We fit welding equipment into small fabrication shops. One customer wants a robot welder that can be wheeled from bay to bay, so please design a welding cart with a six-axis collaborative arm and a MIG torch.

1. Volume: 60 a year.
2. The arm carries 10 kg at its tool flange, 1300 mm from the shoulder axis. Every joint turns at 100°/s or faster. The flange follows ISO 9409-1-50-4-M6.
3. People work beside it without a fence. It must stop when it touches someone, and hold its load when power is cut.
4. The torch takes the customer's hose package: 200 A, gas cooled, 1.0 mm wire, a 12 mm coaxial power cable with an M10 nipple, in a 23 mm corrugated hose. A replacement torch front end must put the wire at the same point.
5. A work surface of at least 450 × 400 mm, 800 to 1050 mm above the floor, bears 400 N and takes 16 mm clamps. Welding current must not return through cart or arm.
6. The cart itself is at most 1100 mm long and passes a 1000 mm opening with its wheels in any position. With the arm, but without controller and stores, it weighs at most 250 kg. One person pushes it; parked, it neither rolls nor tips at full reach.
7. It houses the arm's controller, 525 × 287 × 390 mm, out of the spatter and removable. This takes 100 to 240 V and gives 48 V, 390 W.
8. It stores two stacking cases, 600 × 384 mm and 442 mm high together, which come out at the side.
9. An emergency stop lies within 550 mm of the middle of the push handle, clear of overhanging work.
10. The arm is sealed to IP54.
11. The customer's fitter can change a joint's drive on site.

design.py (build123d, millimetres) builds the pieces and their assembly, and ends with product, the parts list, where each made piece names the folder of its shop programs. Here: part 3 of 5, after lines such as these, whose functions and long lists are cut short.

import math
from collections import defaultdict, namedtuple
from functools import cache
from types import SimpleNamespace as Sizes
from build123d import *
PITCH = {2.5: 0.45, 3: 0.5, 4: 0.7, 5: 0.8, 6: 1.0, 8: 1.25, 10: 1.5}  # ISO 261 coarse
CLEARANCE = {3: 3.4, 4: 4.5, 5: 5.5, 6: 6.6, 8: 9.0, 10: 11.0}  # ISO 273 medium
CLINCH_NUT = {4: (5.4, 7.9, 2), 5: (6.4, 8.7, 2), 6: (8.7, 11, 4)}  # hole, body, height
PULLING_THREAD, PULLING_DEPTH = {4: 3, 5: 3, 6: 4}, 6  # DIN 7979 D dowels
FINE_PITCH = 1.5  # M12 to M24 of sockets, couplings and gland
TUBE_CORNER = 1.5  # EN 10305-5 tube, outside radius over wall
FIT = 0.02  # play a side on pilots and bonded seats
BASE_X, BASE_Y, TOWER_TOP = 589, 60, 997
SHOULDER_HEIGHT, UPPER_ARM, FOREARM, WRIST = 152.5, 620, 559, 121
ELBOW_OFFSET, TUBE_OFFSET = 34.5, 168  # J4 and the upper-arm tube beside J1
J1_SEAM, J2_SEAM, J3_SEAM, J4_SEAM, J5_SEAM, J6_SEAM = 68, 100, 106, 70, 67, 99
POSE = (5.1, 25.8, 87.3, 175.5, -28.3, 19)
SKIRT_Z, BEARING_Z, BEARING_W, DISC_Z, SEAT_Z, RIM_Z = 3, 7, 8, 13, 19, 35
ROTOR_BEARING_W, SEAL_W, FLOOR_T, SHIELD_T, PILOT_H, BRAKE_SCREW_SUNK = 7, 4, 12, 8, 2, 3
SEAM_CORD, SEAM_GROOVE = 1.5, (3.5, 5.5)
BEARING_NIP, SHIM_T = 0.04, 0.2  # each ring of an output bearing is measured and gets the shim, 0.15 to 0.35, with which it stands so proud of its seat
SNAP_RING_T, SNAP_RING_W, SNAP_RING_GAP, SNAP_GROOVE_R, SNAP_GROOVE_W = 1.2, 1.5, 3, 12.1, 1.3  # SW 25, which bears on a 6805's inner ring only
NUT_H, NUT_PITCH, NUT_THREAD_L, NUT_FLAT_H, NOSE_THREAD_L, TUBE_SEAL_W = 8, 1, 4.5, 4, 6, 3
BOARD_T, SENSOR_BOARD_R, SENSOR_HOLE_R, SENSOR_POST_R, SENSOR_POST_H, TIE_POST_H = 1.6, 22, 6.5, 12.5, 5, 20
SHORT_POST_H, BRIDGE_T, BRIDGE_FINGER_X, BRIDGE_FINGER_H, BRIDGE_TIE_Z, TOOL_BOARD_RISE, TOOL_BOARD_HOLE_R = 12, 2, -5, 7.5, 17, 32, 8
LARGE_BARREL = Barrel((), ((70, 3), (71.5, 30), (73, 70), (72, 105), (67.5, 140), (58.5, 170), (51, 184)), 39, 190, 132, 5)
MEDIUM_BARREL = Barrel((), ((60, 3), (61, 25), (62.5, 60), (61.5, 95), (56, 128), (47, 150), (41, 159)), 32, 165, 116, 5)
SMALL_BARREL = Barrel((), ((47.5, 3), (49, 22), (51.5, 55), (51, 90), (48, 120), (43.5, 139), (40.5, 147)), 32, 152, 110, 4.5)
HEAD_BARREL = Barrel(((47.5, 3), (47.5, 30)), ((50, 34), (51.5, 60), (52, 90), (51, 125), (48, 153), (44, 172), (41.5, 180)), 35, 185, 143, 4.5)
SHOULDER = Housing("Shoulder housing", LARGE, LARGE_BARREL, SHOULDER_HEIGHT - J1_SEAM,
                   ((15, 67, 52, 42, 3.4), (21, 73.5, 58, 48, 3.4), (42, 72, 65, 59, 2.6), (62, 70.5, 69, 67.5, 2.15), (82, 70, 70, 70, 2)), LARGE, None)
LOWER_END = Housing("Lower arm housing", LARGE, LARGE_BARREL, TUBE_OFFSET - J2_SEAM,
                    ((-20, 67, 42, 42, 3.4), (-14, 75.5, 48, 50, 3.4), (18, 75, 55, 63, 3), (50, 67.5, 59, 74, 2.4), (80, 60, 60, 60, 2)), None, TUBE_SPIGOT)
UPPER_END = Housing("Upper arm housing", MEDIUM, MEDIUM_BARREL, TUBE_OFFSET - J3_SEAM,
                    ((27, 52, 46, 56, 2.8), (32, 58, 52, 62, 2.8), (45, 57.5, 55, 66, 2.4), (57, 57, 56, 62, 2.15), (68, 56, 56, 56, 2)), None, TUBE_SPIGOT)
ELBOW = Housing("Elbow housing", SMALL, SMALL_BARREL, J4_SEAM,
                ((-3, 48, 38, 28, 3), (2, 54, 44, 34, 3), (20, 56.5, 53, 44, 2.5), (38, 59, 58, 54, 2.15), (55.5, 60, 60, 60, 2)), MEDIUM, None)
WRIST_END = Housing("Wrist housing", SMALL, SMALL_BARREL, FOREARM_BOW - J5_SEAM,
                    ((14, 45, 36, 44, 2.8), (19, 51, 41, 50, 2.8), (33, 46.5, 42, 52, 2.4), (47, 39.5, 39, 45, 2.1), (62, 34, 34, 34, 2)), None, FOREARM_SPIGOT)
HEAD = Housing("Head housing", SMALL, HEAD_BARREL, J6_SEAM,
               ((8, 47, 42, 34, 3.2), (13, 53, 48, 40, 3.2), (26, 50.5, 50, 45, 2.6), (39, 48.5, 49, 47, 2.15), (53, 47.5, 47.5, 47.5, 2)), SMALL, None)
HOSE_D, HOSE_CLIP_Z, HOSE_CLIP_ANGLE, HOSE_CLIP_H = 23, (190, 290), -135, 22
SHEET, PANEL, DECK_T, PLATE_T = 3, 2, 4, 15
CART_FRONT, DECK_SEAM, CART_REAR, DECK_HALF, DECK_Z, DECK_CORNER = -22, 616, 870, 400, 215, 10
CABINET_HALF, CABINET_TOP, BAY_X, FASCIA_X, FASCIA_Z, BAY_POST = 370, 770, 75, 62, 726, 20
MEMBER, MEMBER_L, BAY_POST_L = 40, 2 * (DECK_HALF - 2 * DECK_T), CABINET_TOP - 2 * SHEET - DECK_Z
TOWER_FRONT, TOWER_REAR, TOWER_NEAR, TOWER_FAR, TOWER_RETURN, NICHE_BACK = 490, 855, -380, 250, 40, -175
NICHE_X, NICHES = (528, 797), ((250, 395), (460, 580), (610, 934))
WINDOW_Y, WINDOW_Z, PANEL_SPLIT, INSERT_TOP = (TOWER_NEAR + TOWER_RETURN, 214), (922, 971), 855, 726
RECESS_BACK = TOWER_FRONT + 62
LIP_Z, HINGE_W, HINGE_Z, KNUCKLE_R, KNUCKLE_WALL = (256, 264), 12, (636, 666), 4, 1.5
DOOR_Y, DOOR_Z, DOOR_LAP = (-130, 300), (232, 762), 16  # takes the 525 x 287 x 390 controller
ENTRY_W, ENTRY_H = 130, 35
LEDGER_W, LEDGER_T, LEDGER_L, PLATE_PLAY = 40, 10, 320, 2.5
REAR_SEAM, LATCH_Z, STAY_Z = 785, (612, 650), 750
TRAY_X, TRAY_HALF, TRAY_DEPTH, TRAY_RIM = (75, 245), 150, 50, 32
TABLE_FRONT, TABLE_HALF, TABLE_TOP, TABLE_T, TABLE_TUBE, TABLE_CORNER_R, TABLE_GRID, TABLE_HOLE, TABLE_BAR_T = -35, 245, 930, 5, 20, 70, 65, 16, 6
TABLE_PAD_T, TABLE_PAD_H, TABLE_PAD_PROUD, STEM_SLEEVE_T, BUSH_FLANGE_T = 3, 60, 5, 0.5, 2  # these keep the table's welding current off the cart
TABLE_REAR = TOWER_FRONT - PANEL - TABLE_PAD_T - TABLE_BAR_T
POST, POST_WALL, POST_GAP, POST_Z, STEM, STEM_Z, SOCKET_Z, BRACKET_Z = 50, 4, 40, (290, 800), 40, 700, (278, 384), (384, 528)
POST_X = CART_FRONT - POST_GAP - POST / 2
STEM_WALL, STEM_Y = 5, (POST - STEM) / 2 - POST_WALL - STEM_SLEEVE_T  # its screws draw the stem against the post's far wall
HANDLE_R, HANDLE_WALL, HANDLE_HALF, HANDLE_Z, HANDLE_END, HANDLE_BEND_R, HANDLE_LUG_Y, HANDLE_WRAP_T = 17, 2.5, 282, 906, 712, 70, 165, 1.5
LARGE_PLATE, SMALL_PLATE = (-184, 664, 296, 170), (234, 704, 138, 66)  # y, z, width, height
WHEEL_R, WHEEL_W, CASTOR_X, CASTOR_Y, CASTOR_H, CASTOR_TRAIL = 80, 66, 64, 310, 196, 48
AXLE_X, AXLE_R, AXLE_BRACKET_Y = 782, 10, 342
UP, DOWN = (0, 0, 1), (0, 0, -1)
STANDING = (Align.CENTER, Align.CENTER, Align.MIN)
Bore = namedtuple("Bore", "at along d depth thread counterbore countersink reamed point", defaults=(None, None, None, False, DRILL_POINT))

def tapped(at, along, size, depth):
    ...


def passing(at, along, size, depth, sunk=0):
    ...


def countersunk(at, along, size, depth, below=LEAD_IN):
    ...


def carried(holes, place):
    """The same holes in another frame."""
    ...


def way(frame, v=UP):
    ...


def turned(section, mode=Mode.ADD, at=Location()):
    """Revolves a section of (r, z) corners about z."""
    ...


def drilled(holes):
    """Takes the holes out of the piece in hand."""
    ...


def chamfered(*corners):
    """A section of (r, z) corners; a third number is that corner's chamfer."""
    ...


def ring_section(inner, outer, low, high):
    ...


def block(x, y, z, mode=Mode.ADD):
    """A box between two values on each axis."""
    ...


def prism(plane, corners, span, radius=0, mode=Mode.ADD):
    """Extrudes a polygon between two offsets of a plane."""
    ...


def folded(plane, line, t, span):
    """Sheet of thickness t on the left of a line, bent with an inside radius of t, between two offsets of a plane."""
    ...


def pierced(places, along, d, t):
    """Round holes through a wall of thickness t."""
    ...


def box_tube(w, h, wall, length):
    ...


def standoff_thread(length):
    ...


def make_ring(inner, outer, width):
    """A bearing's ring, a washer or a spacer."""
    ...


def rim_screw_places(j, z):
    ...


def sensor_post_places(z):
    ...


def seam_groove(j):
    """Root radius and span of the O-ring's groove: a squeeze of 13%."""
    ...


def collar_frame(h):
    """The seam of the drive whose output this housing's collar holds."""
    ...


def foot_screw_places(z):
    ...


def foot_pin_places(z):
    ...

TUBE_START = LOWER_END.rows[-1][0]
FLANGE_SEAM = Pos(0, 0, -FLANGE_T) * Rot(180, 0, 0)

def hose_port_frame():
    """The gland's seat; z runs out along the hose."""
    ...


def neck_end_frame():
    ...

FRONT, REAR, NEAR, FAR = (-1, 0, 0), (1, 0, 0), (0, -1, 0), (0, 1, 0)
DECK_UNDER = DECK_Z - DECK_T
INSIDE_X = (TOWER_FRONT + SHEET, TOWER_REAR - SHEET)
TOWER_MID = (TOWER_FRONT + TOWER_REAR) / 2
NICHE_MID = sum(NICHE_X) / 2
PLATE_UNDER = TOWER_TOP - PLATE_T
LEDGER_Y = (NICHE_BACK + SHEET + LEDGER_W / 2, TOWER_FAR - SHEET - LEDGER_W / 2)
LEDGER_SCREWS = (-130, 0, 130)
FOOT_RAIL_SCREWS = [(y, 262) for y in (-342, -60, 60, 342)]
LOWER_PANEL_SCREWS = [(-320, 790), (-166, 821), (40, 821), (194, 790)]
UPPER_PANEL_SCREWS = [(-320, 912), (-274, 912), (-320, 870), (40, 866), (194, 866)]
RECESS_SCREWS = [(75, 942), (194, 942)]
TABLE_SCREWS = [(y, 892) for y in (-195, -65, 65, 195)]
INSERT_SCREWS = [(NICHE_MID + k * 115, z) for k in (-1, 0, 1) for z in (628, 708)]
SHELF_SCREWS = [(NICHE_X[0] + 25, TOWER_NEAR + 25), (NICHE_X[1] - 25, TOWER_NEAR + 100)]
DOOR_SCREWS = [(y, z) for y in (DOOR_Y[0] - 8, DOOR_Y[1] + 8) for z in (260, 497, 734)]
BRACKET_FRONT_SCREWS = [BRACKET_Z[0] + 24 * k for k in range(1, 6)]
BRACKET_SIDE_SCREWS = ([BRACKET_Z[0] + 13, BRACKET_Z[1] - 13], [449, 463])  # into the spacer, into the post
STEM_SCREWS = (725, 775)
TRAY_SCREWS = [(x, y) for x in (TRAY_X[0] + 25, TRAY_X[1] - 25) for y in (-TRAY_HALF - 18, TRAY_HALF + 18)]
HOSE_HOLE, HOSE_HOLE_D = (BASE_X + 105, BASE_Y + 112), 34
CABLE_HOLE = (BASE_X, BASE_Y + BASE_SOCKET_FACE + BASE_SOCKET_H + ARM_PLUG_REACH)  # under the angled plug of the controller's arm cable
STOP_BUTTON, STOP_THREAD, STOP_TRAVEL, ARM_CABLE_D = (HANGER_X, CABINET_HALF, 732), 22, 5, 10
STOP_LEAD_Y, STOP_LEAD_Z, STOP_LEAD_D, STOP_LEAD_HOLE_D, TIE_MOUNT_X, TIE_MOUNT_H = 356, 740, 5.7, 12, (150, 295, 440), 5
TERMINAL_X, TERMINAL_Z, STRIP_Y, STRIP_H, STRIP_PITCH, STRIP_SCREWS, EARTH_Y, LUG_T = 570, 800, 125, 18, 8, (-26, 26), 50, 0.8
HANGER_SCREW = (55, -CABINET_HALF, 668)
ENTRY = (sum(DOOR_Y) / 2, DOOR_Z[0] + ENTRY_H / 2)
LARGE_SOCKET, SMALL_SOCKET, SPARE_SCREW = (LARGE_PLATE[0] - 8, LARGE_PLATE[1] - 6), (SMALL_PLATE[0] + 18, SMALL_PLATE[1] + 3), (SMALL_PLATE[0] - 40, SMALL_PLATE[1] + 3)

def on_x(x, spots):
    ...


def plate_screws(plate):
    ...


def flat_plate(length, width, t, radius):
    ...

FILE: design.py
def make_castor_fork():
    axle, inner = WHEEL_R - CASTOR_H, WHEEL_W / 2 + 2.2
    with BuildPart() as fork:
        turned(ring_section(0, 42, -22.1, -13.1))
        for y in (-inner - 4, inner):
            with BuildSketch(Plane.XZ.offset(y)):
                Polygon((-36, -14), (-36, -24), (CASTOR_TRAIL - 17, axle - 12), (CASTOR_TRAIL + 20.5, axle), (CASTOR_TRAIL + 8, -55), (32, -14), align=None)
                with Locations((CASTOR_TRAIL, axle)):
                    Circle(21)
            extrude(amount=4, dir=NEAR)
        with Locations(Location((CASTOR_TRAIL, 0, axle), (90, 0, 0))):
            Cylinder(6, 2 * inner + 8)
        for y in (-inner - 11, inner + 4):
            with BuildSketch(Plane.XZ.offset(y)), Locations((CASTOR_TRAIL, axle)):
                RegularPolygon(9, 6, major_radius=False)
            extrude(amount=7)
        folded(Plane.XZ, [(132, -50), (112, -50), (76, -32), (36, -15)], SHEET, (-20, 20))  # the pedal that locks wheel and swivel
        Cylinder(10.1, 50, mode=Mode.SUBTRACT)
    return fork.part


def make_wheel(bore_r):
    half = WHEEL_W / 2
    side = [(bore_r, half + 2), (22, half + 2), (25, half - 14), (44, half - 14), (50, half - 1), (54, half - 1), (55, half - 4), (58, half - 4), (60, half), (WHEEL_R, half)]
    with BuildPart() as wheel:
        with BuildSketch(Plane.XZ) as section:
            Polygon(*[(r, -z) for r, z in side], *side[::-1], align=None)
            fillet(section.vertices().group_by(Axis.X)[-1], 11)
            with Locations(*[(WHEEL_R, z) for z in (-14, 0, 14)]):
                Rectangle(3, 2.5, mode=Mode.SUBTRACT)  # tread
        revolve(axis=Axis.Z)
    return wheel.part


def make_axle_bracket():
    rise = DECK_UNDER - WHEEL_R
    with BuildPart() as bracket:
        with BuildSketch() as sketch:
            Polygon((-60, rise), (-20, -26), (20, -26), (60, rise), align=None)
            fillet(sketch.vertices().group_by(Axis.Y)[0], 15)
            Circle(AXLE_R + 0.2, mode=Mode.SUBTRACT)
        extrude(amount=LEDGER_T)
    return bracket.part


AXLE_HALF = AXLE_BRACKET_Y + LEDGER_T + WHEEL_W + 5


def axle_holes():
    return [tapped((0, 0, s * AXLE_HALF), (0, 0, -s), 10, 19) for s in (1, -1)]


def make_axle():
    with BuildPart() as axle:
        Cylinder(AXLE_R, 2 * AXLE_HALF)
        drilled(axle_holes())
    return axle.part


def clinch_nuts(places, along, size=5):
    """Nuts behind a sheet: where each screw enters, its way and its size"""
    return [(Vector(p), Vector(along), size) for p in places]


def nut_holes(nuts):
    for at, along, size in nuts:
        pierced([at], along, CLINCH_NUT[size][0], SHEET)


def foot_rail_nuts():
    return clinch_nuts(on_x(CART_FRONT + SHEET, FOOT_RAIL_SCREWS), REAR, 6)


def make_foot_rail():
    x = CART_FRONT + SHEET
    with BuildPart() as rail:
        folded(Plane.XZ, [(x, 280), (x, DECK_Z), (x + 40, DECK_Z)], SHEET, (12 - CABINET_HALF, CABINET_HALF - 12))
        nut_holes(foot_rail_nuts())
    return rail.part


def cabinet_wall_nuts():
    return (clinch_nuts(on_x(CART_FRONT, plate_screws(LARGE_PLATE)), REAR, 6) + clinch_nuts(on_x(CART_FRONT, plate_screws(SMALL_PLATE) + [SPARE_SCREW]), REAR)
            + clinch_nuts([HANGER_SCREW], FAR))


def make_cabinet_wall():
    top = CABINET_TOP - SHEET
    with BuildPart() as wall:
        folded(Plane.XY, [(TOWER_FRONT, CABINET_HALF), (CART_FRONT, CABINET_HALF), (CART_FRONT, -CABINET_HALF), (BAY_X, -CABINET_HALF)], SHEET, (DECK_Z, top))
        block((FASCIA_X - 4, TOWER_FRONT), (-CABINET_HALF, CABINET_HALF), (top - SHEET, top), Mode.SUBTRACT)
        block((CART_FRONT, BAY_X), (-CABINET_HALF, 3 * SHEET - CABINET_HALF), (DECK_Z, LIP_Z[0]), Mode.SUBTRACT)
        pierced([STOP_BUTTON], NEAR, STOP_THREAD + 0.3, SHEET)
        pierced(on_x(CART_FRONT, [LARGE_SOCKET]), REAR, 60, SHEET)
        pierced(on_x(CART_FRONT, [SMALL_SOCKET]), REAR, 40, SHEET)
        pierced(on_x(CART_FRONT, FOOT_RAIL_SCREWS), REAR, CLEARANCE[6], SHEET)
        nut_holes(cabinet_wall_nuts())
    return wall.part


def cabinet_top_nuts():
    return clinch_nuts([(x, y, CABINET_TOP) for x, y in TRAY_SCREWS], DOWN, 4)


def make_cabinet_top():
    half = CABINET_HALF + SHEET
    with BuildPart() as top:
        folded(Plane.YZ, [(half, FASCIA_Z), (half, CABINET_TOP), (-half, CABINET_TOP), (-half, FASCIA_Z)], SHEET, (CART_FRONT, TOWER_FRONT))
        for s in (1, -1):
            block((CART_FRONT, FASCIA_X), (s * (half - 2 * SHEET), s * half), (FASCIA_Z, CABINET_TOP), Mode.SUBTRACT)
            block((FASCIA_X - SHEET, FASCIA_X), (s * (half - 3 * SHEET), s * half), (FASCIA_Z, CABINET_TOP), Mode.SUBTRACT)  # bend relief
        block((TRAY_X[0] - 3, TRAY_X[1] + 3), (-TRAY_HALF - 3, TRAY_HALF + 3), (FASCIA_Z, CABINET_TOP), Mode.SUBTRACT)
        pierced([(x, -half, FASCIA_Z + 16) for x in (143, 271, 399)], FAR, 7, SHEET)
        nut_holes(cabinet_top_nuts())
    return top.part


def make_bay_post():
    with BuildPart() as post:
        box_tube(BAY_POST, BAY_POST, PANEL, BAY_POST_L)
    return post.part

def make_bay_strip():
    """Edges the bay's post, with a notch for a latch."""
    a, b, (low, high) = TOWER_FRONT - BAY_POST + 3, TOWER_FRONT - 1, LATCH_Z
    with BuildPart() as strip:
        prism(Plane.XZ, [(a, DECK_Z), (b, DECK_Z), (b, FASCIA_Z - 1), (a, FASCIA_Z - 1), (a, high + 6), (b - 5, high), (b - 5, low), (a, low - 6)], (CABINET_HALF, CABINET_HALF + SHEET))
    return strip.part


def make_latch_keeper():
    with BuildPart() as keeper:
        flat_plate(12, LATCH_Z[1] - LATCH_Z[0] - 6, SHEET, 2)
    return keeper.part


def make_wall_strip(x, z):
    """Lies on the cabinet's near corner: the lip along its foot, or the strip along the bay's edge."""
    with BuildPart() as strip:
        block(x, (-CABINET_HALF - SHEET, -CABINET_HALF), z)
    return strip.part


def make_foot_lip():
    return make_wall_strip((CART_FRONT + 2 * SHEET, BAY_X), LIP_Z)


def make_hinge_strip():
    return make_wall_strip((BAY_X - HINGE_W, BAY_X), (HINGE_Z[1], FASCIA_Z - 1))


def make_hinge_knuckle():
    return make_ring(KNUCKLE_R - KNUCKLE_WALL, KNUCKLE_R, HINGE_Z[1] - HINGE_Z[0])


def make_corner_hanger():
    with BuildPart() as hanger:
        folded(Plane.XZ, [(35, -75), (35, 0), (-35, 0), (-35, -75)], SHEET, (0, 10))
    return hanger.part


def tray_rim_holes():
    return [countersunk((x, y, CABINET_TOP + DECK_T), DOWN, 4, DECK_T + 1, 0) for x, y in TRAY_SCREWS]


def make_tray_rim(holes=True):
    long = TRAY_X[1] - TRAY_X[0]
    with BuildPart() as rim:
        with BuildSketch(Plane.XY.offset(CABINET_TOP)), Locations((sum(TRAY_X) / 2, 0)):
            RectangleRounded(long + 2 * TRAY_RIM, 2 * (TRAY_HALF + TRAY_RIM), 10)
            RectangleRounded(long, 2 * TRAY_HALF, 4, mode=Mode.SUBTRACT)
        extrude(amount=DECK_T)
        if holes:
            drilled(tray_rim_holes())
    return rim.part


def make_tray():
    (a, b), low = (TRAY_X[0] - PANEL, TRAY_X[1] + PANEL), CABINET_TOP - TRAY_DEPTH
    with BuildPart() as tray:
        folded(Plane.XZ, [(a, CABINET_TOP), (a, low), (b, low), (b, CABINET_TOP)], PANEL, (-TRAY_HALF, TRAY_HALF))
    return tray.part


def make_tray_end():
    with BuildPart() as end:
        flat_plate(TRAY_X[1] - TRAY_X[0] + 2 * PANEL, TRAY_DEPTH, PANEL, 2)
    return end.part


def make_tower_pillar():
    with BuildPart() as pillar:
        folded(Plane.XY, [(TOWER_FRONT, TOWER_NEAR + TOWER_RETURN), (TOWER_FRONT, TOWER_NEAR), (NICHE_X[0], TOWER_NEAR)], SHEET, (DECK_Z, TOWER_TOP))
    return pillar.part


def make_tower_side():
    back = TOWER_NEAR + TOWER_RETURN
    with BuildPart() as side:
        folded(Plane.XY, [(NICHE_X[0], TOWER_NEAR), (TOWER_REAR, TOWER_NEAR), (TOWER_REAR, back)], SHEET, (DECK_Z, TOWER_TOP))
        for span in NICHES:
            block(NICHE_X, (TOWER_NEAR, back), span, Mode.SUBTRACT)
        pierced([(NICHE_MID, TOWER_NEAR, 961), (NICHE_MID, TOWER_NEAR, 238), (NICHE_X[0] + 12, TOWER_NEAR, 238)], FAR, 7, SHEET)
    return side.part


def tower_end(x, top=TOWER_TOP):
    """The tower's front or rear wall, stepped down on the far side to the cabinet's height."""
    near = TOWER_NEAR + TOWER_RETURN
    prism(Plane.YZ, [(near, DECK_Z), (CABINET_HALF, DECK_Z), (CABINET_HALF, CABINET_TOP), (TOWER_FAR, CABINET_TOP), (TOWER_FAR, top), (near, top)], (x, x + SHEET))


def tower_front_nuts():
    return clinch_nuts(on_x(TOWER_FRONT, LOWER_PANEL_SCREWS + UPPER_PANEL_SCREWS), REAR) + clinch_nuts(on_x(TOWER_FRONT, TABLE_SCREWS), REAR, 6)


def make_tower_front():
    with BuildPart() as wall:
        tower_end(TOWER_FRONT)
        block((TOWER_FRONT, INSIDE_X[0]), WINDOW_Y, WINDOW_Z, Mode.SUBTRACT)
        pierced(on_x(TOWER_FRONT, [(-278, 985), (165, 985)]), REAR, 7, SHEET)
        pierced([(TOWER_FRONT, STOP_LEAD_Y, STOP_LEAD_Z)], REAR, STOP_LEAD_HOLE_D, SHEET)
        nut_holes(tower_front_nuts())
    return wall.part


def recess_lining_nuts():
    return clinch_nuts(on_x(RECESS_BACK + PANEL - SHEET, RECESS_SCREWS), REAR)


def make_recess_lining():
    """Roof, back and floor behind the tower's window. With its two ends it shuts spatter and dust out of the electrical bay"""
    low, high = WINDOW_Z[0], WINDOW_Z[1] - PANEL
    with BuildPart() as lining:
        folded(Plane.XZ, [(TOWER_FRONT, high), (RECESS_BACK, high), (RECESS_BACK, low), (INSIDE_X[0], low)], PANEL, (-WINDOW_Y[1], -WINDOW_Y[0]))
        nut_holes(recess_lining_nuts())
    return lining.part


RECESS_X, RECESS_Z = (INSIDE_X[0], RECESS_BACK + PANEL), (WINDOW_Z[0] - PANEL, WINDOW_Z[1])


def make_recess_end():
    with BuildPart() as end:
        block(RECESS_X, (0, PANEL), RECESS_Z)
    return end.part


def tower_rear_nuts():
    return clinch_nuts(on_x(TOWER_REAR, DOOR_SCREWS), FRONT)


def make_tower_rear():
    with BuildPart() as wall:
        tower_end(INSIDE_X[1], REAR_SEAM)
        block((INSIDE_X[1], TOWER_REAR), DOOR_Y, DOOR_Z, Mode.SUBTRACT)
        nut_holes(tower_rear_nuts())
    return wall.part


def make_tower_rear_top():
    with BuildPart() as wall:
        block((INSIDE_X[1], TOWER_REAR), (TOWER_NEAR + TOWER_RETURN, TOWER_FAR), (REAR_SEAM, TOWER_TOP))
    return wall.part


def terminal_plate_nuts():
    return clinch_nuts([(TERMINAL_X, STRIP_Y + y, TERMINAL_Z) for y in STRIP_SCREWS], DOWN, 4) + clinch_nuts([(TERMINAL_X, EARTH_Y, TERMINAL_Z)], DOWN, 6)


def make_terminal_plate():
    """Over the controller's place. It carries the terminals and the cart's earth screw, and has two slots for a tie round the arm cable"""
    edge = CABLE_HOLE[0] - ARM_CABLE_D / 2
    with BuildPart() as plate:
        block((INSIDE_X[0], edge), (EARTH_Y - 20, CABLE_HOLE[1] + 20), (TERMINAL_Z - SHEET, TERMINAL_Z))
        with BuildSketch(Plane.XY.offset(TERMINAL_Z)), Locations((edge - 10, CABLE_HOLE[1])), GridLocations(1, 12, 1, 2):
            SlotOverall(10, 5)
        extrude(amount=-SHEET, mode=Mode.SUBTRACT)
        nut_holes(terminal_plate_nuts())
    return plate.part


def make_terminal_strip():
    with BuildPart() as strip:
        flat_plate(24, 2 * STRIP_SCREWS[1] + 10, 3, 3)
        Box(24, 5 * STRIP_PITCH, STRIP_H, align=STANDING)
        with Locations((0, 0, STRIP_H)), GridLocations(12, STRIP_PITCH, 2, 5):
            Hole(2, 3)
        pierced([(0, y, 0) for y in STRIP_SCREWS], UP, CLEARANCE[4], 3)
    return strip.part


def make_stop_body():
    with BuildPart() as body:  # for a 22.3 panel hole, IEC 60947-5-1
        turned(chamfered((0, -13), (STOP_THREAD / 2, -13), (STOP_THREAD / 2, 0), (14.75, 0), (14.75, 11, 1), (9.15, 11), (9.15, 4), (0, 4)))
    return body.part


def make_stop_head():
    with BuildPart() as head:
        turned([(0, 4 + STOP_TRAVEL), (9, 4 + STOP_TRAVEL), (9, 20), (20, 20), (20, 39), (0, 39)])
        fillet(head.edges().group_by(Axis.Z)[-1], 9)
    return head.part


def make_stop_contacts():
    with BuildPart() as contacts:
        block((-15, 15), (-15, 15), (-19, -13))
        block((-10, 10), (-19, 19), (-47, -19))
    return contacts.part


def make_tie_mount():
    with BuildPart() as mount:
        flat_plate(19, 19, 2, 2)
        Box(9, 6, TIE_MOUNT_H, align=STANDING)
        block((-2.5, 2.5), (-3, 3), (2, TIE_MOUNT_H - 1.5), Mode.SUBTRACT)
    return mount.part


def make_service_panel():
    with BuildPart() as panel:
        with BuildSketch(Plane.YZ.offset(TOWER_REAR)):
            with Locations((sum(DOOR_Y) / 2, sum(DOOR_Z) / 2)):
                RectangleRounded(DOOR_Y[1] - DOOR_Y[0] + 2 * DOOR_LAP, DOOR_Z[1] - DOOR_Z[0] + 12, 8)
                with Locations((0, 170), (0, -150)), GridLocations(120, 20, 3, 5):
                    SlotOverall(90, 8, mode=Mode.SUBTRACT)
            with Locations((sum(DOOR_Y) / 2, DOOR_Z[0])):
                RectangleRounded(ENTRY_W, 2 * ENTRY_H, 8, mode=Mode.SUBTRACT)
        extrude(amount=PANEL)
        pierced(on_x(TOWER_REAR, DOOR_SCREWS), REAR, CLEARANCE[5], PANEL)
    return panel.part


def make_cable_entry():
    """Grips the welding hose, and the controller's leads to mains, pendant, welder and network, in the service panel's notch"""
    with BuildPart() as entry:
        for x, t, grow in ((INSIDE_X[1], SHEET, 8), (TOWER_REAR, PANEL, 0.8), (TOWER_REAR + PANEL, 3, 8)):
            with BuildSketch(Plane.YZ.offset(x)), Locations(ENTRY):
                RectangleRounded(ENTRY_W + grow, ENTRY_H + grow, 8 + grow / 2)
                Circle(HOSE_D / 2, mode=Mode.SUBTRACT)
                with GridLocations(76, 1, 2, 1), GridLocations(20, 1, 2, 1):
                    Circle(5, mode=Mode.SUBTRACT)
            extrude(amount=t)
        block((INSIDE_X[1], TOWER_REAR), DOOR_Y, (DECK_Z, DOOR_Z[0]), Mode.SUBTRACT)
    return entry.part


def make_tower_far_side():
    with BuildPart() as side:
        folded(Plane.YZ, [(CABINET_HALF, DECK_Z), (CABINET_HALF, CABINET_TOP), (TOWER_FAR, CABINET_TOP), (TOWER_FAR, TOWER_TOP)], SHEET, INSIDE_X)
    return side.part


def make_niche_back():
    with BuildPart() as wall:
        block(INSIDE_X, (NICHE_BACK, NICHE_BACK + SHEET), (DECK_Z, PLATE_UNDER))
        block((TOWER_FRONT, RECESS_X[1] + 0.5), (NICHE_BACK, NICHE_BACK + SHEET), (RECESS_Z[0] - 0.5, RECESS_Z[1] + 0.5), Mode.SUBTRACT)
    return wall.part


def shelf_nuts():
    return clinch_nuts([(x, y, 0) for x, y in SHELF_SCREWS], DOWN)


def make_shelf():
    with BuildPart() as shelf:
        (a, b), near = INSIDE_X, TOWER_NEAR + SHEET
        prism(Plane.XY, [(a, near), (b, near), (b, NICHE_BACK), (a, NICHE_BACK)], (-SHEET, 0), SHEET + 1)
        nut_holes(shelf_nuts())
    return shelf.part


def make_shelf_liner():
    with BuildPart() as liner:
        block((NICHE_X[0] + 1, NICHE_X[1] - 1), (TOWER_NEAR, NICHE_BACK - 2), (0, PANEL))
        pierced([(x, y, 0) for x, y in SHELF_SCREWS], UP, CLEARANCE[5], PANEL)
    return liner.part


def shelf_riser_nuts():
    return clinch_nuts([(x, TOWER_NEAR + PANEL, z) for x, z in INSERT_SCREWS], FAR)


def make_shelf_riser():
    near, back, low = TOWER_NEAR + PANEL, NICHE_BACK - 2, NICHES[2][0]
    with BuildPart() as riser:
        folded(Plane.YZ, [(back, low), (back, INSERT_TOP), (near, INSERT_TOP), (near, low)], SHEET, (NICHE_X[0] + 1, NICHE_X[1] - 1))
        nut_holes(shelf_riser_nuts())
    return riser.part


def make_riser_cover():
    with BuildPart() as cover:
        folded(Plane.YZ, [(NICHE_BACK - 2, INSERT_TOP + PANEL), (TOWER_NEAR, INSERT_TOP + PANEL), (TOWER_NEAR, NICHES[2][0] + 1)], PANEL, (NICHE_X[0] + 1, NICHE_X[1] - 1))
        pierced([(x, TOWER_NEAR, z) for x, z in INSERT_SCREWS], FAR, CLEARANCE[5], PANEL)
    return cover.part


def make_lower_panel():
    x = TOWER_FRONT - PANEL
    with BuildPart() as panel:
        block((x, TOWER_FRONT), WINDOW_Y, (CABINET_TOP + 2, PANEL_SPLIT - 0.5))
        pierced(on_x(x, LOWER_PANEL_SCREWS), REAR, CLEARANCE[5], PANEL)
    return panel.part


def make_upper_panel():
    """Its sill lies under the table's level, so that work which overhangs stays clear of it."""
    x, sill, back = TOWER_FRONT - PANEL, WINDOW_Z[0] + 2 * PANEL, RECESS_BACK - PANEL
    with BuildPart() as panel:
        folded(Plane.XZ, [(back, WINDOW_Z[1] - 5), (back, sill), (x, sill), (x, PANEL_SPLIT)], PANEL, (1 - WINDOW_Y[1], -1 - WINDOW_Y[0]))
        block((back - 2 * PANEL, RECESS_BACK), (WINDOW_Y[0], NICHE_BACK), WINDOW_Z, Mode.SUBTRACT)
        pierced(on_x(back, RECESS_SCREWS), REAR, CLEARANCE[5], PANEL)
        pierced(on_x(x, UPPER_PANEL_SCREWS), REAR, CLEARANCE[5], PANEL)
        pierced(on_x(x, TABLE_SCREWS), REAR, CLEARANCE[6], PANEL)
    return panel.part


def ledger_holes():
    return [tapped((x, 0, LEDGER_T), DOWN, 10, LEDGER_T + 3) for x in LEDGER_SCREWS]


def make_ledger():
    with BuildPart() as ledger:
        Box(LEDGER_L, LEDGER_W, LEDGER_T, align=STANDING)
        drilled(ledger_holes())
    return ledger.part


def arm_plate_screw_places():
    return [(TOWER_MID + x, y, TOWER_TOP) for x in LEDGER_SCREWS for y in LEDGER_Y]


def arm_plate_holes():
    foot = [tapped(p, DOWN, 8, PLATE_T + 2.5) for p in foot_screw_places(0)] + [Bore(p, DOWN, 5, 6, reamed=True) for p in foot_pin_places(0)]
    return carried(foot, Pos(BASE_X, BASE_Y, TOWER_TOP)) + [countersunk(p, DOWN, 10, PLATE_T + 1, 0) for p in arm_plate_screw_places()]


def make_arm_plate(holes=True):
    a, b, near, far = INSIDE_X[0] + PLATE_PLAY, INSIDE_X[1] - PLATE_PLAY, TOWER_NEAR + SHEET + PLATE_PLAY, TOWER_FAR - SHEET - PLATE_PLAY
    with BuildPart() as plate:
        prism(Plane.XY, [(a, near), (b, near), (b, far), (a, far)], (PLATE_UNDER, TOWER_TOP), SHEET + 1)
        pierced([(*HOSE_HOLE, TOWER_TOP), (*CABLE_HOLE, TOWER_TOP)], DOWN, HOSE_HOLE_D, PLATE_T)
        if holes:
            drilled(arm_plate_holes())
    return plate.part


def make_grommet(d, hole=HOSE_HOLE_D, depth=PLATE_T):
    r, bore = hole / 2 + 0.5, d / 2 + 1.5
    with BuildPart() as grommet:
        turned([(bore, 3), (r + 3, 3), (r + 4, 0), (r, 0), (r, -depth), (bore, -depth)])
    return grommet.part


def make_socket_plate(plate, socket, d, screw):
    y, z, w, h = plate
    with BuildPart() as panel:
        with BuildSketch(Plane.YZ.offset(CART_FRONT - PANEL)), Locations((y, z)):
            RectangleRounded(w, h, 4)
        extrude(amount=PANEL)
        pierced(on_x(CART_FRONT, plate_screws(plate) + [SPARE_SCREW] * (plate is SMALL_PLATE)), FRONT, CLEARANCE[screw], PANEL)
        pierced(on_x(CART_FRONT, [socket]), FRONT, d + 0.4, PANEL)
        if plate is LARGE_PLATE:
            pierced(on_x(CART_FRONT, [(socket[0] + side * 36, socket[1] + 42) for side in (1, -1)]), FRONT, 9, PANEL)
    return panel.part


def post_spacer_holes():
    return [tapped((0, s * POST / 2, z - POST_Z[0]), (0, -s, 0), 4, POST_WALL + 2) for s in (1, -1) for z in BRACKET_SIDE_SCREWS[0]]


def make_post_spacer():
    with BuildPart() as spacer:
        box_tube(POST_GAP, POST, POST_WALL, BRACKET_Z[1] - POST_Z[0])
        drilled(post_spacer_holes())
    return spacer.part


def make_spacer_plug():
    with BuildPart() as plug:
        flat_plate(POST_GAP - 0.5, POST, 3, TUBE_CORNER * POST_WALL)
        with BuildSketch():
            RectangleRounded(POST_GAP - 2 * POST_WALL + 2 * FIT, POST - 2 * POST_WALL + 2 * FIT, 3)
        extrude(amount=-8)
    return plug.part


def post_holes():
    return ([tapped((-POST / 2, 0, z - POST_Z[0]), REAR, 4, POST_WALL + 2) for z in BRACKET_FRONT_SCREWS]
            + [tapped((0, s * POST / 2, z - POST_Z[0]), (0, -s, 0), 4, POST_WALL + 2) for s in (1, -1) for z in BRACKET_SIDE_SCREWS[1]]
            + [passing((0, POST / 2, z - POST_Z[0]), NEAR, 8, POST_WALL + 1) for z in STEM_SCREWS])  # for the insulating bushes and the weldments' scatter


def make_post():
    with BuildPart() as post:
        box_tube(POST, POST, POST_WALL, POST_Z[1] - POST_Z[0])
        drilled(post_holes())
    return post.part


def make_post_stay():
    with BuildPart() as stay:
        prism(Plane.XY, [(CART_FRONT - POST_GAP, -18), (CART_FRONT, -34), (CART_FRONT, 34), (CART_FRONT - POST_GAP, 18)], (STAY_Z - SHEET, STAY_Z))
    return stay.part


def make_post_cap():
    """Tapers from the post to the stem."""
    with BuildPart() as cap:
        for z, y, w in ((0, 0, POST), (28, STEM_Y, STEM + 5)):
            with BuildSketch(Plane.XY.offset(z)), Locations((0, y)):
                RectangleRounded(w, w, TUBE_CORNER * POST_WALL)
        loft()
        with BuildSketch(), Locations((0, STEM_Y)):
            RectangleRounded(STEM + 1.6, STEM + 1.6, TUBE_CORNER * STEM_WALL)
        extrude(amount=28, mode=Mode.SUBTRACT)
    return cap.part


def post_wrap(span):
    half, front = POST / 2 + SHEET, POST_X - POST / 2 - SHEET
    folded(Plane.XY, [(CART_FRONT, half), (front, half), (front, -half), (CART_FRONT, -half)], SHEET, span)


def make_post_socket():
    with BuildPart() as socket:
        post_wrap(SOCKET_Z)
    return socket.part


def bracket_screw_places():
    half = POST / 2 + SHEET
    return ([((POST_X - half, 0, z), REAR) for z in BRACKET_FRONT_SCREWS]
            + [((x, s * half, z), (0, -s, 0)) for s in (1, -1) for x, heights in zip((CART_FRONT - POST_GAP / 2, POST_X), BRACKET_SIDE_SCREWS) for z in heights])


def make_post_bracket():
    with BuildPart() as bracket:
        post_wrap(BRACKET_Z)
        for at, along in bracket_screw_places():
            pierced([at], along, CLEARANCE[4], SHEET)
    return bracket.part


def handle_stem_holes():
    return [tapped((0, STEM / 2, z - STEM_Z), NEAR, 5, STEM_WALL + 2) for z in STEM_SCREWS]


STEM_L = HANDLE_Z - STEM_Z - 6


def make_handle_stem():
    with BuildPart() as stem:
        box_tube(STEM, STEM, STEM_WALL, STEM_L)
        pierced([(0, -STEM, HANDLE_Z - STEM_Z)], FAR, 2 * HANDLE_R, 2 * STEM)
        drilled(handle_stem_holes())
    return stem.part


def make_stem_sleeve():
    with BuildPart() as sleeve:
        with BuildSketch():
            RectangleRounded(STEM + 2 * STEM_SLEEVE_T, STEM + 2 * STEM_SLEEVE_T, TUBE_CORNER * STEM_WALL + STEM_SLEEVE_T)
            RectangleRounded(STEM, STEM, TUBE_CORNER * STEM_WALL, mode=Mode.SUBTRACT)
        extrude(amount=STEM_L)
        pierced([(0, -STEM, HANDLE_Z - STEM_Z)], FAR, 2 * (HANDLE_R + HANDLE_WRAP_T), 2 * STEM)
        pierced([hole.at for hole in handle_stem_holes()], FAR, CLEARANCE[5], STEM_SLEEVE_T)
    return sleeve.part


def make_handle(r=HANDLE_R, bore_r=HANDLE_R - HANDLE_WALL):
    drop = HANDLE_END - HANDLE_Z
    with BuildPart() as handle:
        with BuildLine(Plane.YZ):
            FilletPolyline((-HANDLE_HALF, drop), (-HANDLE_HALF, 0), (HANDLE_HALF, 0), (HANDLE_HALF, drop), radius=HANDLE_BEND_R)
        with BuildSketch(Plane.XY.offset(drop)), Locations((0, -HANDLE_HALF)):
            Circle(r)
            Circle(bore_r, mode=Mode.SUBTRACT)
        sweep()
    return handle.part


def make_tube_plug():
    bore = HANDLE_R - HANDLE_WALL + 2 * FIT
    with BuildPart() as plug:
        turned(chamfered((0, -5), (HANDLE_R, -5, 3), (HANDLE_R, 0), (bore, 0), (bore, 14, 1), (bore - 2, 14), (bore - 2, 0), (0, 0)))
    return plug.part


def handle_lug_corners(grow=0):
    reach, low, high = TABLE_FRONT - POST_X, TABLE_TOP - TABLE_T - TABLE_TUBE + 3 - HANDLE_Z, 15
    return [(0, -10 - grow), (reach, low - grow), (reach, high + grow), (0, high + grow)]


def make_handle_lug():
    with BuildPart() as lug:
        with BuildSketch():
            Polygon(*handle_lug_corners(), align=None)
            Circle(HANDLE_R, mode=Mode.SUBTRACT)
        extrude(amount=LEDGER_T)
    return lug.part


def make_handle_wrap():
    """Insulating tape round the handle, its lugs and the stem's head, which are as live as the table"""
    t, head, half, lugs = HANDLE_WRAP_T, STEM_Z + STEM_L - HANDLE_Z, STEM / 2, (-HANDLE_LUG_Y, HANDLE_LUG_Y)
    edge = half + STEM_SLEEVE_T
    with BuildPart() as wrap:
        block((-edge, edge), (STEM_Y - edge, STEM_Y + edge), (head, head + t))
        for y in lugs:
            prism(Plane.XZ, handle_lug_corners(t), (y - LEDGER_T / 2 - t, y + LEDGER_T / 2 + t))
        pierced([(0, -200, 0)], FAR, 2 * HANDLE_R + t, 400)
        add(make_handle(HANDLE_R + t, HANDLE_R))
        for y in lugs:
            prism(Plane.XZ, handle_lug_corners(), (y - LEDGER_T / 2, y + LEDGER_T / 2), mode=Mode.SUBTRACT)
        block((-half, half), (STEM_Y - half, STEM_Y + half), (-2 * HANDLE_R, head), Mode.SUBTRACT)
    return wrap.part


def make_table_frame():
    half, front = TABLE_HALF - TABLE_TUBE / 2, TABLE_FRONT + TABLE_TUBE / 2
    with BuildPart() as frame:
        with BuildLine():
            FilletPolyline((TABLE_REAR, -half), (front, -half), (front, half), (TABLE_REAR, half), radius=TABLE_CORNER_R - TABLE_TUBE / 2)
        with BuildSketch(Plane.YZ.offset(TABLE_REAR)), Locations((-half, 0)):
            RectangleRounded(TABLE_TUBE, TABLE_TUBE, TUBE_CORNER * PANEL)
            RectangleRounded(TABLE_TUBE - 2 * PANEL, TABLE_TUBE - 2 * PANEL, (TUBE_CORNER - 1) * PANEL, mode=Mode.SUBTRACT)
        sweep()
    return frame.part


def make_table_bar():
    with BuildPart() as bar:
        top, ear = TABLE_TOP - TABLE_T, TABLE_TOP - TABLE_T - TABLE_TUBE
        half = [(TABLE_HALF, top), (TABLE_HALF, ear), (TABLE_HALF - 35, 879)]
        prism(Plane.YZ, half + [(-y, z) for y, z in half[::-1]], (TABLE_REAR, TABLE_REAR + TABLE_BAR_T))
        pierced(on_x(TABLE_REAR, TABLE_SCREWS), REAR, 10, TABLE_BAR_T)
    return bar.part


TABLE_PAD_HALF, TABLE_PAD_TOP = TABLE_HALF + TABLE_PAD_PROUD, TABLE_TOP + TABLE_PAD_PROUD


def table_pad_holes():
    return [passing(p, REAR, 6, TABLE_PAD_T + 1) for p in on_x(0, TABLE_SCREWS)]


def make_table_pad():
    """Stands proud of the table above, below and at both ends, and leaves no gap that spatter could fill"""
    with BuildPart() as pad:
        block((0, TABLE_PAD_T), (-TABLE_PAD_HALF, TABLE_PAD_HALF), (TABLE_PAD_TOP - TABLE_PAD_H, TABLE_PAD_TOP))
        drilled(table_pad_holes())
    return pad.part


def make_table_top():
    rear = TABLE_REAR + TABLE_BAR_T
    with BuildPart() as top:
        with BuildSketch(Plane.XY.offset(TABLE_TOP - TABLE_T)) as sketch, Locations(((TABLE_FRONT + rear) / 2, 0)):
            Rectangle(rear - TABLE_FRONT, 2 * TABLE_HALF)
            fillet(sketch.vertices().group_by(Axis.X)[0], TABLE_CORNER_R)
            with GridLocations(TABLE_GRID, TABLE_GRID, 7, 7):
                Circle(TABLE_HOLE / 2, mode=Mode.SUBTRACT)  # for 16 mm welding-table clamps
        extrude(amount=TABLE_T)
    return top.part


CASE_X, CASE_SIZE, CASE_HEIGHTS, CASE_NEST = 274, (384, 600), (286, 164), 8


def make_case(height):
    """A stacking case with a rim, a foot band, corner ribs and rivets; the next one stands on a ledge in its rim."""
    w, long = CASE_SIZE
    with BuildPart() as case:
        for z, h, less in ((0, CASE_NEST + 4, 16), (CASE_NEST + 4, height - CASE_NEST - 4, 6), (CASE_NEST + 4, 20, 0), (height - 30, 30, 0)):
            with BuildSketch(Plane.XY.offset(z)):
                RectangleRounded(w - less, long - less, 22 - less / 2)
            extrude(amount=h)
        with BuildSketch(Plane.XY.offset(CASE_NEST + 4)):
            RectangleRounded(w - 2, long - 2, 21)
            Rectangle(w - 76, long, mode=Mode.SUBTRACT)
            Rectangle(w, long - 76, mode=Mode.SUBTRACT)
        extrude(amount=height - 30)
        for z, less in ((3, 22), (height - CASE_NEST, 14)):
            with BuildSketch(Plane.XY.offset(z)):
                RectangleRounded(w - less, long - less, 22 - less / 2)
            extrude(amount=height, mode=Mode.SUBTRACT)
        with Locations(*[Plane((x, s * long / 2, z), z_dir=(0, s, 0)) for s in (1, -1) for x, z in ((-135, height - 20), (0, height - 15), (135, height - 20), (0, CASE_NEST + 14))]):
            Cone(5, 3, 2, align=STANDING)
    return case.part


CAN_R, CAN_H, CAN_AT = 41, 104, (700, -320)


def make_can():
    with BuildPart() as can:
        flat_plate(2 * CAN_R - 4, 2 * CAN_R - 4, CAN_H, 16)
        fillet(can.edges().filter_by(Plane.XY), 2)
        Cylinder(CAN_R - 6, CAN_H + 20, align=STANDING)
    return can.part


def make_can_lid():
    with BuildPart() as lid:
        turned(chamfered((0, CAN_H + 20), (CAN_R - 6, CAN_H + 20), (CAN_R - 6, CAN_H + 3), (CAN_R - 1, CAN_H + 3), (CAN_R, CAN_H + 24, 2), (0, CAN_H + 24)))
        for z in (CAN_H + 9, CAN_H + 15):
            turned(ring_section(CAN_R - 1.5, CAN_R, z, z + 1.5), Mode.SUBTRACT)
    return lid.part


# ================================================================ where the copies stand, and the order in which they go in
def frame(origin, x_dir, z_dir):
    return Plane(origin, x_dir=x_dir, z_dir=z_dir).location


BASE = Pos(BASE_X, BASE_Y, TOWER_TOP) * Rot(0, 0, 180)
LINK_1 = BASE * Rot(0, 0, POSE[0]) * Pos(0, 0, SHOULDER_HEIGHT)
LINK_2 = LINK_1 * Rot(0, POSE[1], 0)
LINK_3 = LINK_2 * Pos(0, ELBOW_OFFSET, UPPER_ARM) * Rot(0, POSE[2], 0)
LINK_4 = LINK_3 * Rot(0, 0, POSE[3])
LINK_5 = LINK_4 * Pos(0, 0, FOREARM) * Rot(0, POSE[4], 0)
TOOL = LINK_5 * Pos(0, 0, WRIST) * Rot(0, 0, POSE[5])
ARM_TUBE = LINK_2 * Pos(0, TUBE_OFFSET, TUBE_START)
NECK_END = TOOL * neck_end_frame()
HOSE_PORT = TOOL * hose_port_frame()
STOP = frame(STOP_BUTTON, REAR, FAR)
TIE_MOUNTS = [frame((x, CABINET_HALF - SHEET, STOP_LEAD_Z), REAR, NEAR) for x in TIE_MOUNT_X] + [frame((TERMINAL_X, TOWER_FAR - SHEET, TERMINAL_Z + 30), UP, NEAR)]
HOSE_CLIPS = [ARM_TUBE * Pos(0, 0, z - TUBE_START) * Rot(0, 0, HOSE_CLIP_ANGLE) for z in HOSE_CLIP_Z]
LINKS = ("cart", "shoulder", "upper arm", "elbow", "forearm", "wrist", "flange")
HOUSINGS = (SHOULDER, LOWER_END, UPPER_END, ELBOW, WRIST_END, HEAD)
CAPS = {LARGE_BARREL: "Large", MEDIUM_BARREL: "Medium", SMALL_BARREL: "Small", HEAD_BARREL: "Head"}
SEAMS = (LINK_1 * frame((0, 0, J1_SEAM - SHOULDER_HEIGHT), FAR, UP), LINK_2 * frame((0, J2_SEAM, 0), UP, FAR), LINK_2 * frame((0, J3_SEAM, UPPER_ARM), DOWN, FAR),
         LINK_3 * frame((0, 0, J4_SEAM), FAR, DOWN), LINK_4 * frame((0, J5_SEAM, FOREARM), DOWN, FAR), LINK_5 * frame((0, 0, J6_SEAM), FAR, DOWN))
OUTPUTS = (BASE * Pos(0, 0, J1_SEAM), SEAMS[0] * collar_frame(SHOULDER), SEAMS[3] * collar_frame(ELBOW),
           LINK_4 * Pos(0, 0, J4_SEAM) * Rot(180, 0, 0), SEAMS[5] * collar_frame(HEAD), TOOL * FLANGE_SEAM)
# Each joint: its housing, the frames of housing and output at the seam, and the links that these belong to.
JOINTS = [Sizes(name=f"J{k + 1}", housing=h, drive=h.drive, seam=SEAMS[k], output=OUTPUTS[k], housing_link=LINKS[k + carries], output_link=LINKS[k + 1 - carries], carries=carries)
          for k, (h, carries) in enumerate(zip(HOUSINGS, (1, 1, 0, 0, 0, 0)))]

ALLOY, CAST, STEEL, NYLON = "aluminium 6061-T6", "aluminium A356", "mild steel S235", "PA12"
WHITE, ORANGE, BLACK, GREY, BLUE, BLACK_ALLOY = "#e9e9ec paint", "#e2600a paint", "#161618 paint", "#3a3b3e paint", "#3569b8 plastic", "#121214 paint"
HERE = Location()

pieces, places, bodies, joins, order = {}, defaultdict(list), {link: [] for link in LINKS}, [], []
joints, couples, drives, wheels, reamed_together = [], [], [], [], []


def made(name, material, finish, **more):
    pieces[name] = {"folder": name.lower().replace(" ", "_"), "material": material, "finish": finish, **more}
    return name


def bought(name, what, material=None, finish=None, grams=None, **more):
    pieces[name] = {"bought": what, **{k: v for k, v in dict(material=material, finish=finish, grams=grams, **more).items() if v}}
    return name


def thread(male, d, start, end, pitch=None):
    return {"male": male, "d": d, "pitch": pitch or PITCH.get(d, FINE_PITCH), "from": [0, 0, start], "to": [0, 0, end]}


def copy_of(name, at=HERE, body="cart"):
    places[name].append(at)
    bodies.setdefault(body, []).append(f"{name}-{len(places[name])}")
    return bodies[body][-1]


def step(steps, copies, source=UP, travel=200, **more):
    steps.append({"put": copies, "from": list(source), "travel": travel, **more} if steps else {"put": copies})


def put(steps, name, at=HERE, body="cart", source=UP, travel=200, join=()):
    """Puts one copy. join: the kind of join, then the copies that it is joined to."""
    copy = copy_of(name, at, body)
    step(steps, [copy], source, travel)
    joins.extend([copy, other, join[0]] for other in join[1:])
    return copy


def put_inside(name, at, path, join=()):
    """Puts one copy into the cart by several straight moves, given from its place outward."""
    copy = copy_of(name, at)
    order.append({"put": [copy], "path": path})
    joins.extend([copy, other, join[0]] for other in join[1:])


def put_group(steps, name, inner, source, travel=250):
    steps.append({"group": name, "steps": inner})
    step(steps, ["@" + name], source, travel)


def stretch_on(steps, name, at, body):
    steps.append({"put": [copy_of(name, at, body)], "in_place": "opened"})
    return steps[-1]["put"][0]


SCREW_NAMES = {"ISO4762": "Cap screw", "ISO7380": "Button screw", "ISO10642": "Countersunk screw"}

def screw_in(steps, standard, d, length, spots, along=None, at=HERE, body="cart", headroom=None):
    """Screws whose heads bear at the spots. Without along, each spot comes with its own way in; with little headroom, they come from the side.
    Steel cap screws are class 12.9, other steel screws 10.9, stainless ones A2-70; all that run in metal are set with thread locker."""
    size = f"M{d}x{length}"
    name, sets = bought(f"{SCREW_NAMES[standard]} {size}", f"{standard} {size}", finish="stainless steel" if standard == "ISO7380" and length < 25 else None), defaultdict(list)
    for p, v in [(p, along) for p in spots] if along else spots:
        screw = copy_of(name, at * Plane(p, z_dir=-Vector(v)).location, body)
        if headroom:
            steps.append({"put": [screw], "path": [way(at, v) * -headroom, way(at, Vector(*tuple(p)[:2]).normalized()) * 20, way(at, v) * -150]})
        else:
            sets[tuple(v)].append(screw)
    for v, screws in sets.items():
        step(steps, screws, -way(at, v), length + 45)


def set_screw(d):
    return bought(f"Set screw M{d}x{d}", f"ISO4026 M{d}x{d}", finish="blackened steel")


def dowel(d, length):
    return bought(f"Dowel {d}x{length}", f"ISO2338 {d}x{length}")


def pull_dowel(d, length):
    return bought(f"Dowel {d}x{length}", f"dowel pin {d} m6 x {length} with pulling thread and air flat, DIN 7979 D", "hardened steel", "bright steel", round(d * d * (length - 3) / 160, 1),
                  threads=[thread(False, PULLING_THREAD[d], 0, PULLING_DEPTH)])


def pin_in(size, spots, at, body, *seats):
    """Dowels whose outer ends come to lie at the spots. Once the screws are tight, each hole is drilled and reamed through both parts at once. It is blind,
    so no chip or dowel gets into the arm. To change a drive the dowels are drawn by their threads; a spare comes undrilled, and is reamed through the collar."""
    reamed_together.append([seat.rpartition("-")[0] for seat in seats])
    for p, v in spots:
        put(order, pull_dowel(*size), at * Plane(p, x_dir=UP, z_dir=v).location, body, -way(at, v), 40, ("press", *seats))


def standoff(length):
    return bought(f"Standoff M3x{length}", f"hexagon standoff M3 x {length}, male and female", "brass", "nickel", round(0.15 * length + 0.3, 1),
                  threads=[thread(True, 3, 0, -5), thread(False, 3, length, length - standoff_thread(length))])


def build_output(joint):
    """Flange, crossed-roller bearing, torque disc, sensor board and cable tube."""
    j, at, body, steps, up = joint.drive, joint.output, joint.output_link, [], way(joint.seam)
    joint.flange = put(steps, made("Head output flange" if joint.housing is HEAD else f"{j.name} output flange", "aluminium 7075-T6", "aluminium"), at, body)
    stretch_on(steps, bought(f"{j.name} seam O-ring", f"ORING {2 * seam_groove(j)[0]:g}x{SEAM_CORD}"), at * Pos(0, 0, sum(SEAM_GROOVE) / 2), body)
    joint.clamp_ring = put(steps, made(f"{j.name} clamp ring", ALLOY, "aluminium"), joint.seam, joint.housing_link, up)
    rings = (("inner", body), ("outer", joint.housing_link))
    for ring, link in rings:
        put(steps, made(f"{j.name} {ring} shim", "stainless steel 304", "stainless steel"), at * Pos(0, 0, BEARING_Z - SHIM_T), link, up)
    what = f"crossed roller bearing {2 * j.ring_r} x {2 * j.race_r} x {BEARING_W}, slim series, full complement, sealed"
    step(steps, [copy_of(bought(f"{j.name} output bearing {ring} ring", what, "bearing steel", "bright steel", j.grams["ring"]), at * Pos(0, 0, BEARING_Z), link) for ring, link in rings], up)
    disc = put(steps, made(f"{j.name} torque disc", "aluminium 7075-T6", "aluminium"), at, body, up)
    screw_in(steps, "ISO4762", j.rim_screw, 12, rim_screw_places(j, j.disc_top - j.rim_screw), DOWN, at, body)
    put(steps, made(f"{j.name} grease membrane", "rubber NBR", "black rubber"), at * Pos(0, 0, j.disc_top), body, up, join=("glue", disc))  # self-adhesive; it peels off
    foil = put(steps, bought(f"{j.name} gauge foil", f"strain gauge full bridge 1 kOhm on polyimide foil {2 * j.window_r - 1:g}, with socket", "polyimide", "#b8742a plastic", 1), at, body, -up, join=("glue", disc))
    step(steps, [copy_of(standoff(SENSOR_POST_H), at * Pos(p) * Rot(180, 0, 0), body) for p in sensor_post_places(DISC_Z)], -up)
    joint.sensor = put(steps, made("Sensor board", "FR4", "green"), at * Pos(0, 0, DISC_Z - SENSOR_POST_H) * Rot(180, 0, 0), body, -up)
    for_bus, for_sensor = sensor_post_places(DISC_Z - SENSOR_POST_H - BOARD_T)
    joint.sensor_post = put(steps, standoff(SHORT_POST_H), at * Pos(for_sensor) * Rot(180, 0, 0), body, -up)
    if joint.housing is HEAD:
        screw_in(steps, "ISO4762", 3, 5, [for_bus], UP, at, body)
    else:
        joint.tie_post = put(steps, standoff(TIE_POST_H), at * Pos(for_bus) * Rot(180, 0, 0), body, -up)
    joint.tube = put(steps, made(f"{j.name} cable tube", "stainless steel 304", "stainless steel"), at * Pos(0, 0, DISC_Z + 2), body, up, join=("glue", disc))
    return steps


def gear_name(j):
    return f"strain wave reducer, high-torque cup component set {j.gear}, {j.ratio} to 1, {j.gear_nm} N m mean torque, hollow wave generator"


def motor_name(j):
    """At full speed the windings give 43, 42 and 36 V, of the rail's 48."""
    return f"frameless torque motor {2 * j.stator_r:g} x {j.stack}, bore {2 * j.drum_r:g}, {j.motor_nm} N m at {j.motor_amps} A, 48 V"


def shaft_seal(name, shaft_r, seat_r, width):
    return bought(name, f"rotary shaft seal {2 * shaft_r:g} x {2 * seat_r:g} x {width}, NBR", "rubber NBR", "black rubber", round(seat_r * width / 25, 1))


def rotor_bearing(steps, joint, z, shaft, source):
    """Pressed onto the shaft by its inner ring. Gives the outer ring."""
    core, at = joint.drive.core, joint.seam * Pos(0, 0, z)
    rings = [copy_of(bought(f"Bearing {core.bearing} {ring} ring", f"BEARING {core.bearing}"), at, body) for ring, body in (("inner", joint.rotor_body), ("outer", joint.housing_link))]
    step(steps, rings, source)
    joins.append([rings[0], shaft, "press"])
    return rings[1]


def build_rotor(joint):
    """Shaft, magnets, bearings, front shield, seals and wave generator are put together in the open, and go into the gear as one."""
    j, core, at, body, fast, steps, up = joint.drive, joint.drive.core, joint.seam, joint.housing_link, joint.rotor_body, [], way(joint.seam)
    start = j.spline_z - NUT_THREAD_L
    shaft = put(steps, made(f"{j.name} rotor shaft", "steel C45", "bright steel", threads=[thread(True, 2 * core.nose_r, start, start + NOSE_THREAD_L, NUT_PITCH)]), at, fast)
    joint.rotor = put(steps, bought(f"{j.name} rotor", motor_name(j), "steel ring with neodymium magnets", "nickel", j.grams["rotor"]), at, fast, up, join=("glue", shaft))
    rotor_bearing(steps, joint, j.rear_bearing_z, shaft, up)
    located = rotor_bearing(steps, joint, j.front_bearing_z, shaft, -up)
    if core.snap_ring:  # it goes over the seal's track on a thin sleeve
        what = f"snap ring for shafts SW {2 * core.journal_r:g} x {SNAP_RING_T}, groove {2 * SNAP_GROOVE_R:g} x {SNAP_GROOVE_W}"
        ring = bought("Rotor snap ring", what, "spring steel", "blackened steel", 1.1, flexible=True)
        put(steps, ring, at * Pos(0, 0, j.front_bearing_z - SNAP_RING_T), fast, -up)
    shield = put(steps, made(f"{j.name} front shield", ALLOY, "aluminium"), at, body, -up, join=("glue", located))
    put(steps, shaft_seal(f"{core.name} shaft seal", core.journal_r, core.seal_r, SEAL_W), at * Pos(0, 0, j.motor_z), body, -up, join=("press", shield))
    joint.wave = put(steps, bought(f"{j.name} wave generator", gear_name(j), "bearing steel", "bright steel", j.grams["wave"]), at, fast, -up)
    nut = made(f"{core.name} wave nut", "steel C45", "bright steel", threads=[thread(False, 2 * core.nose_r, 0, TUBE_SEAL_W - NUT_H, NUT_PITCH)])
    nut = put(steps, nut, at * Pos(0, 0, j.spline_z), fast, -up)
    put(steps, shaft_seal(f"{core.name} tube seal", core.tube_r, core.tube_seal_r, TUBE_SEAL_W), at * Pos(0, 0, j.spline_z - NUT_H), fast, -up, join=("press", nut))
    return steps
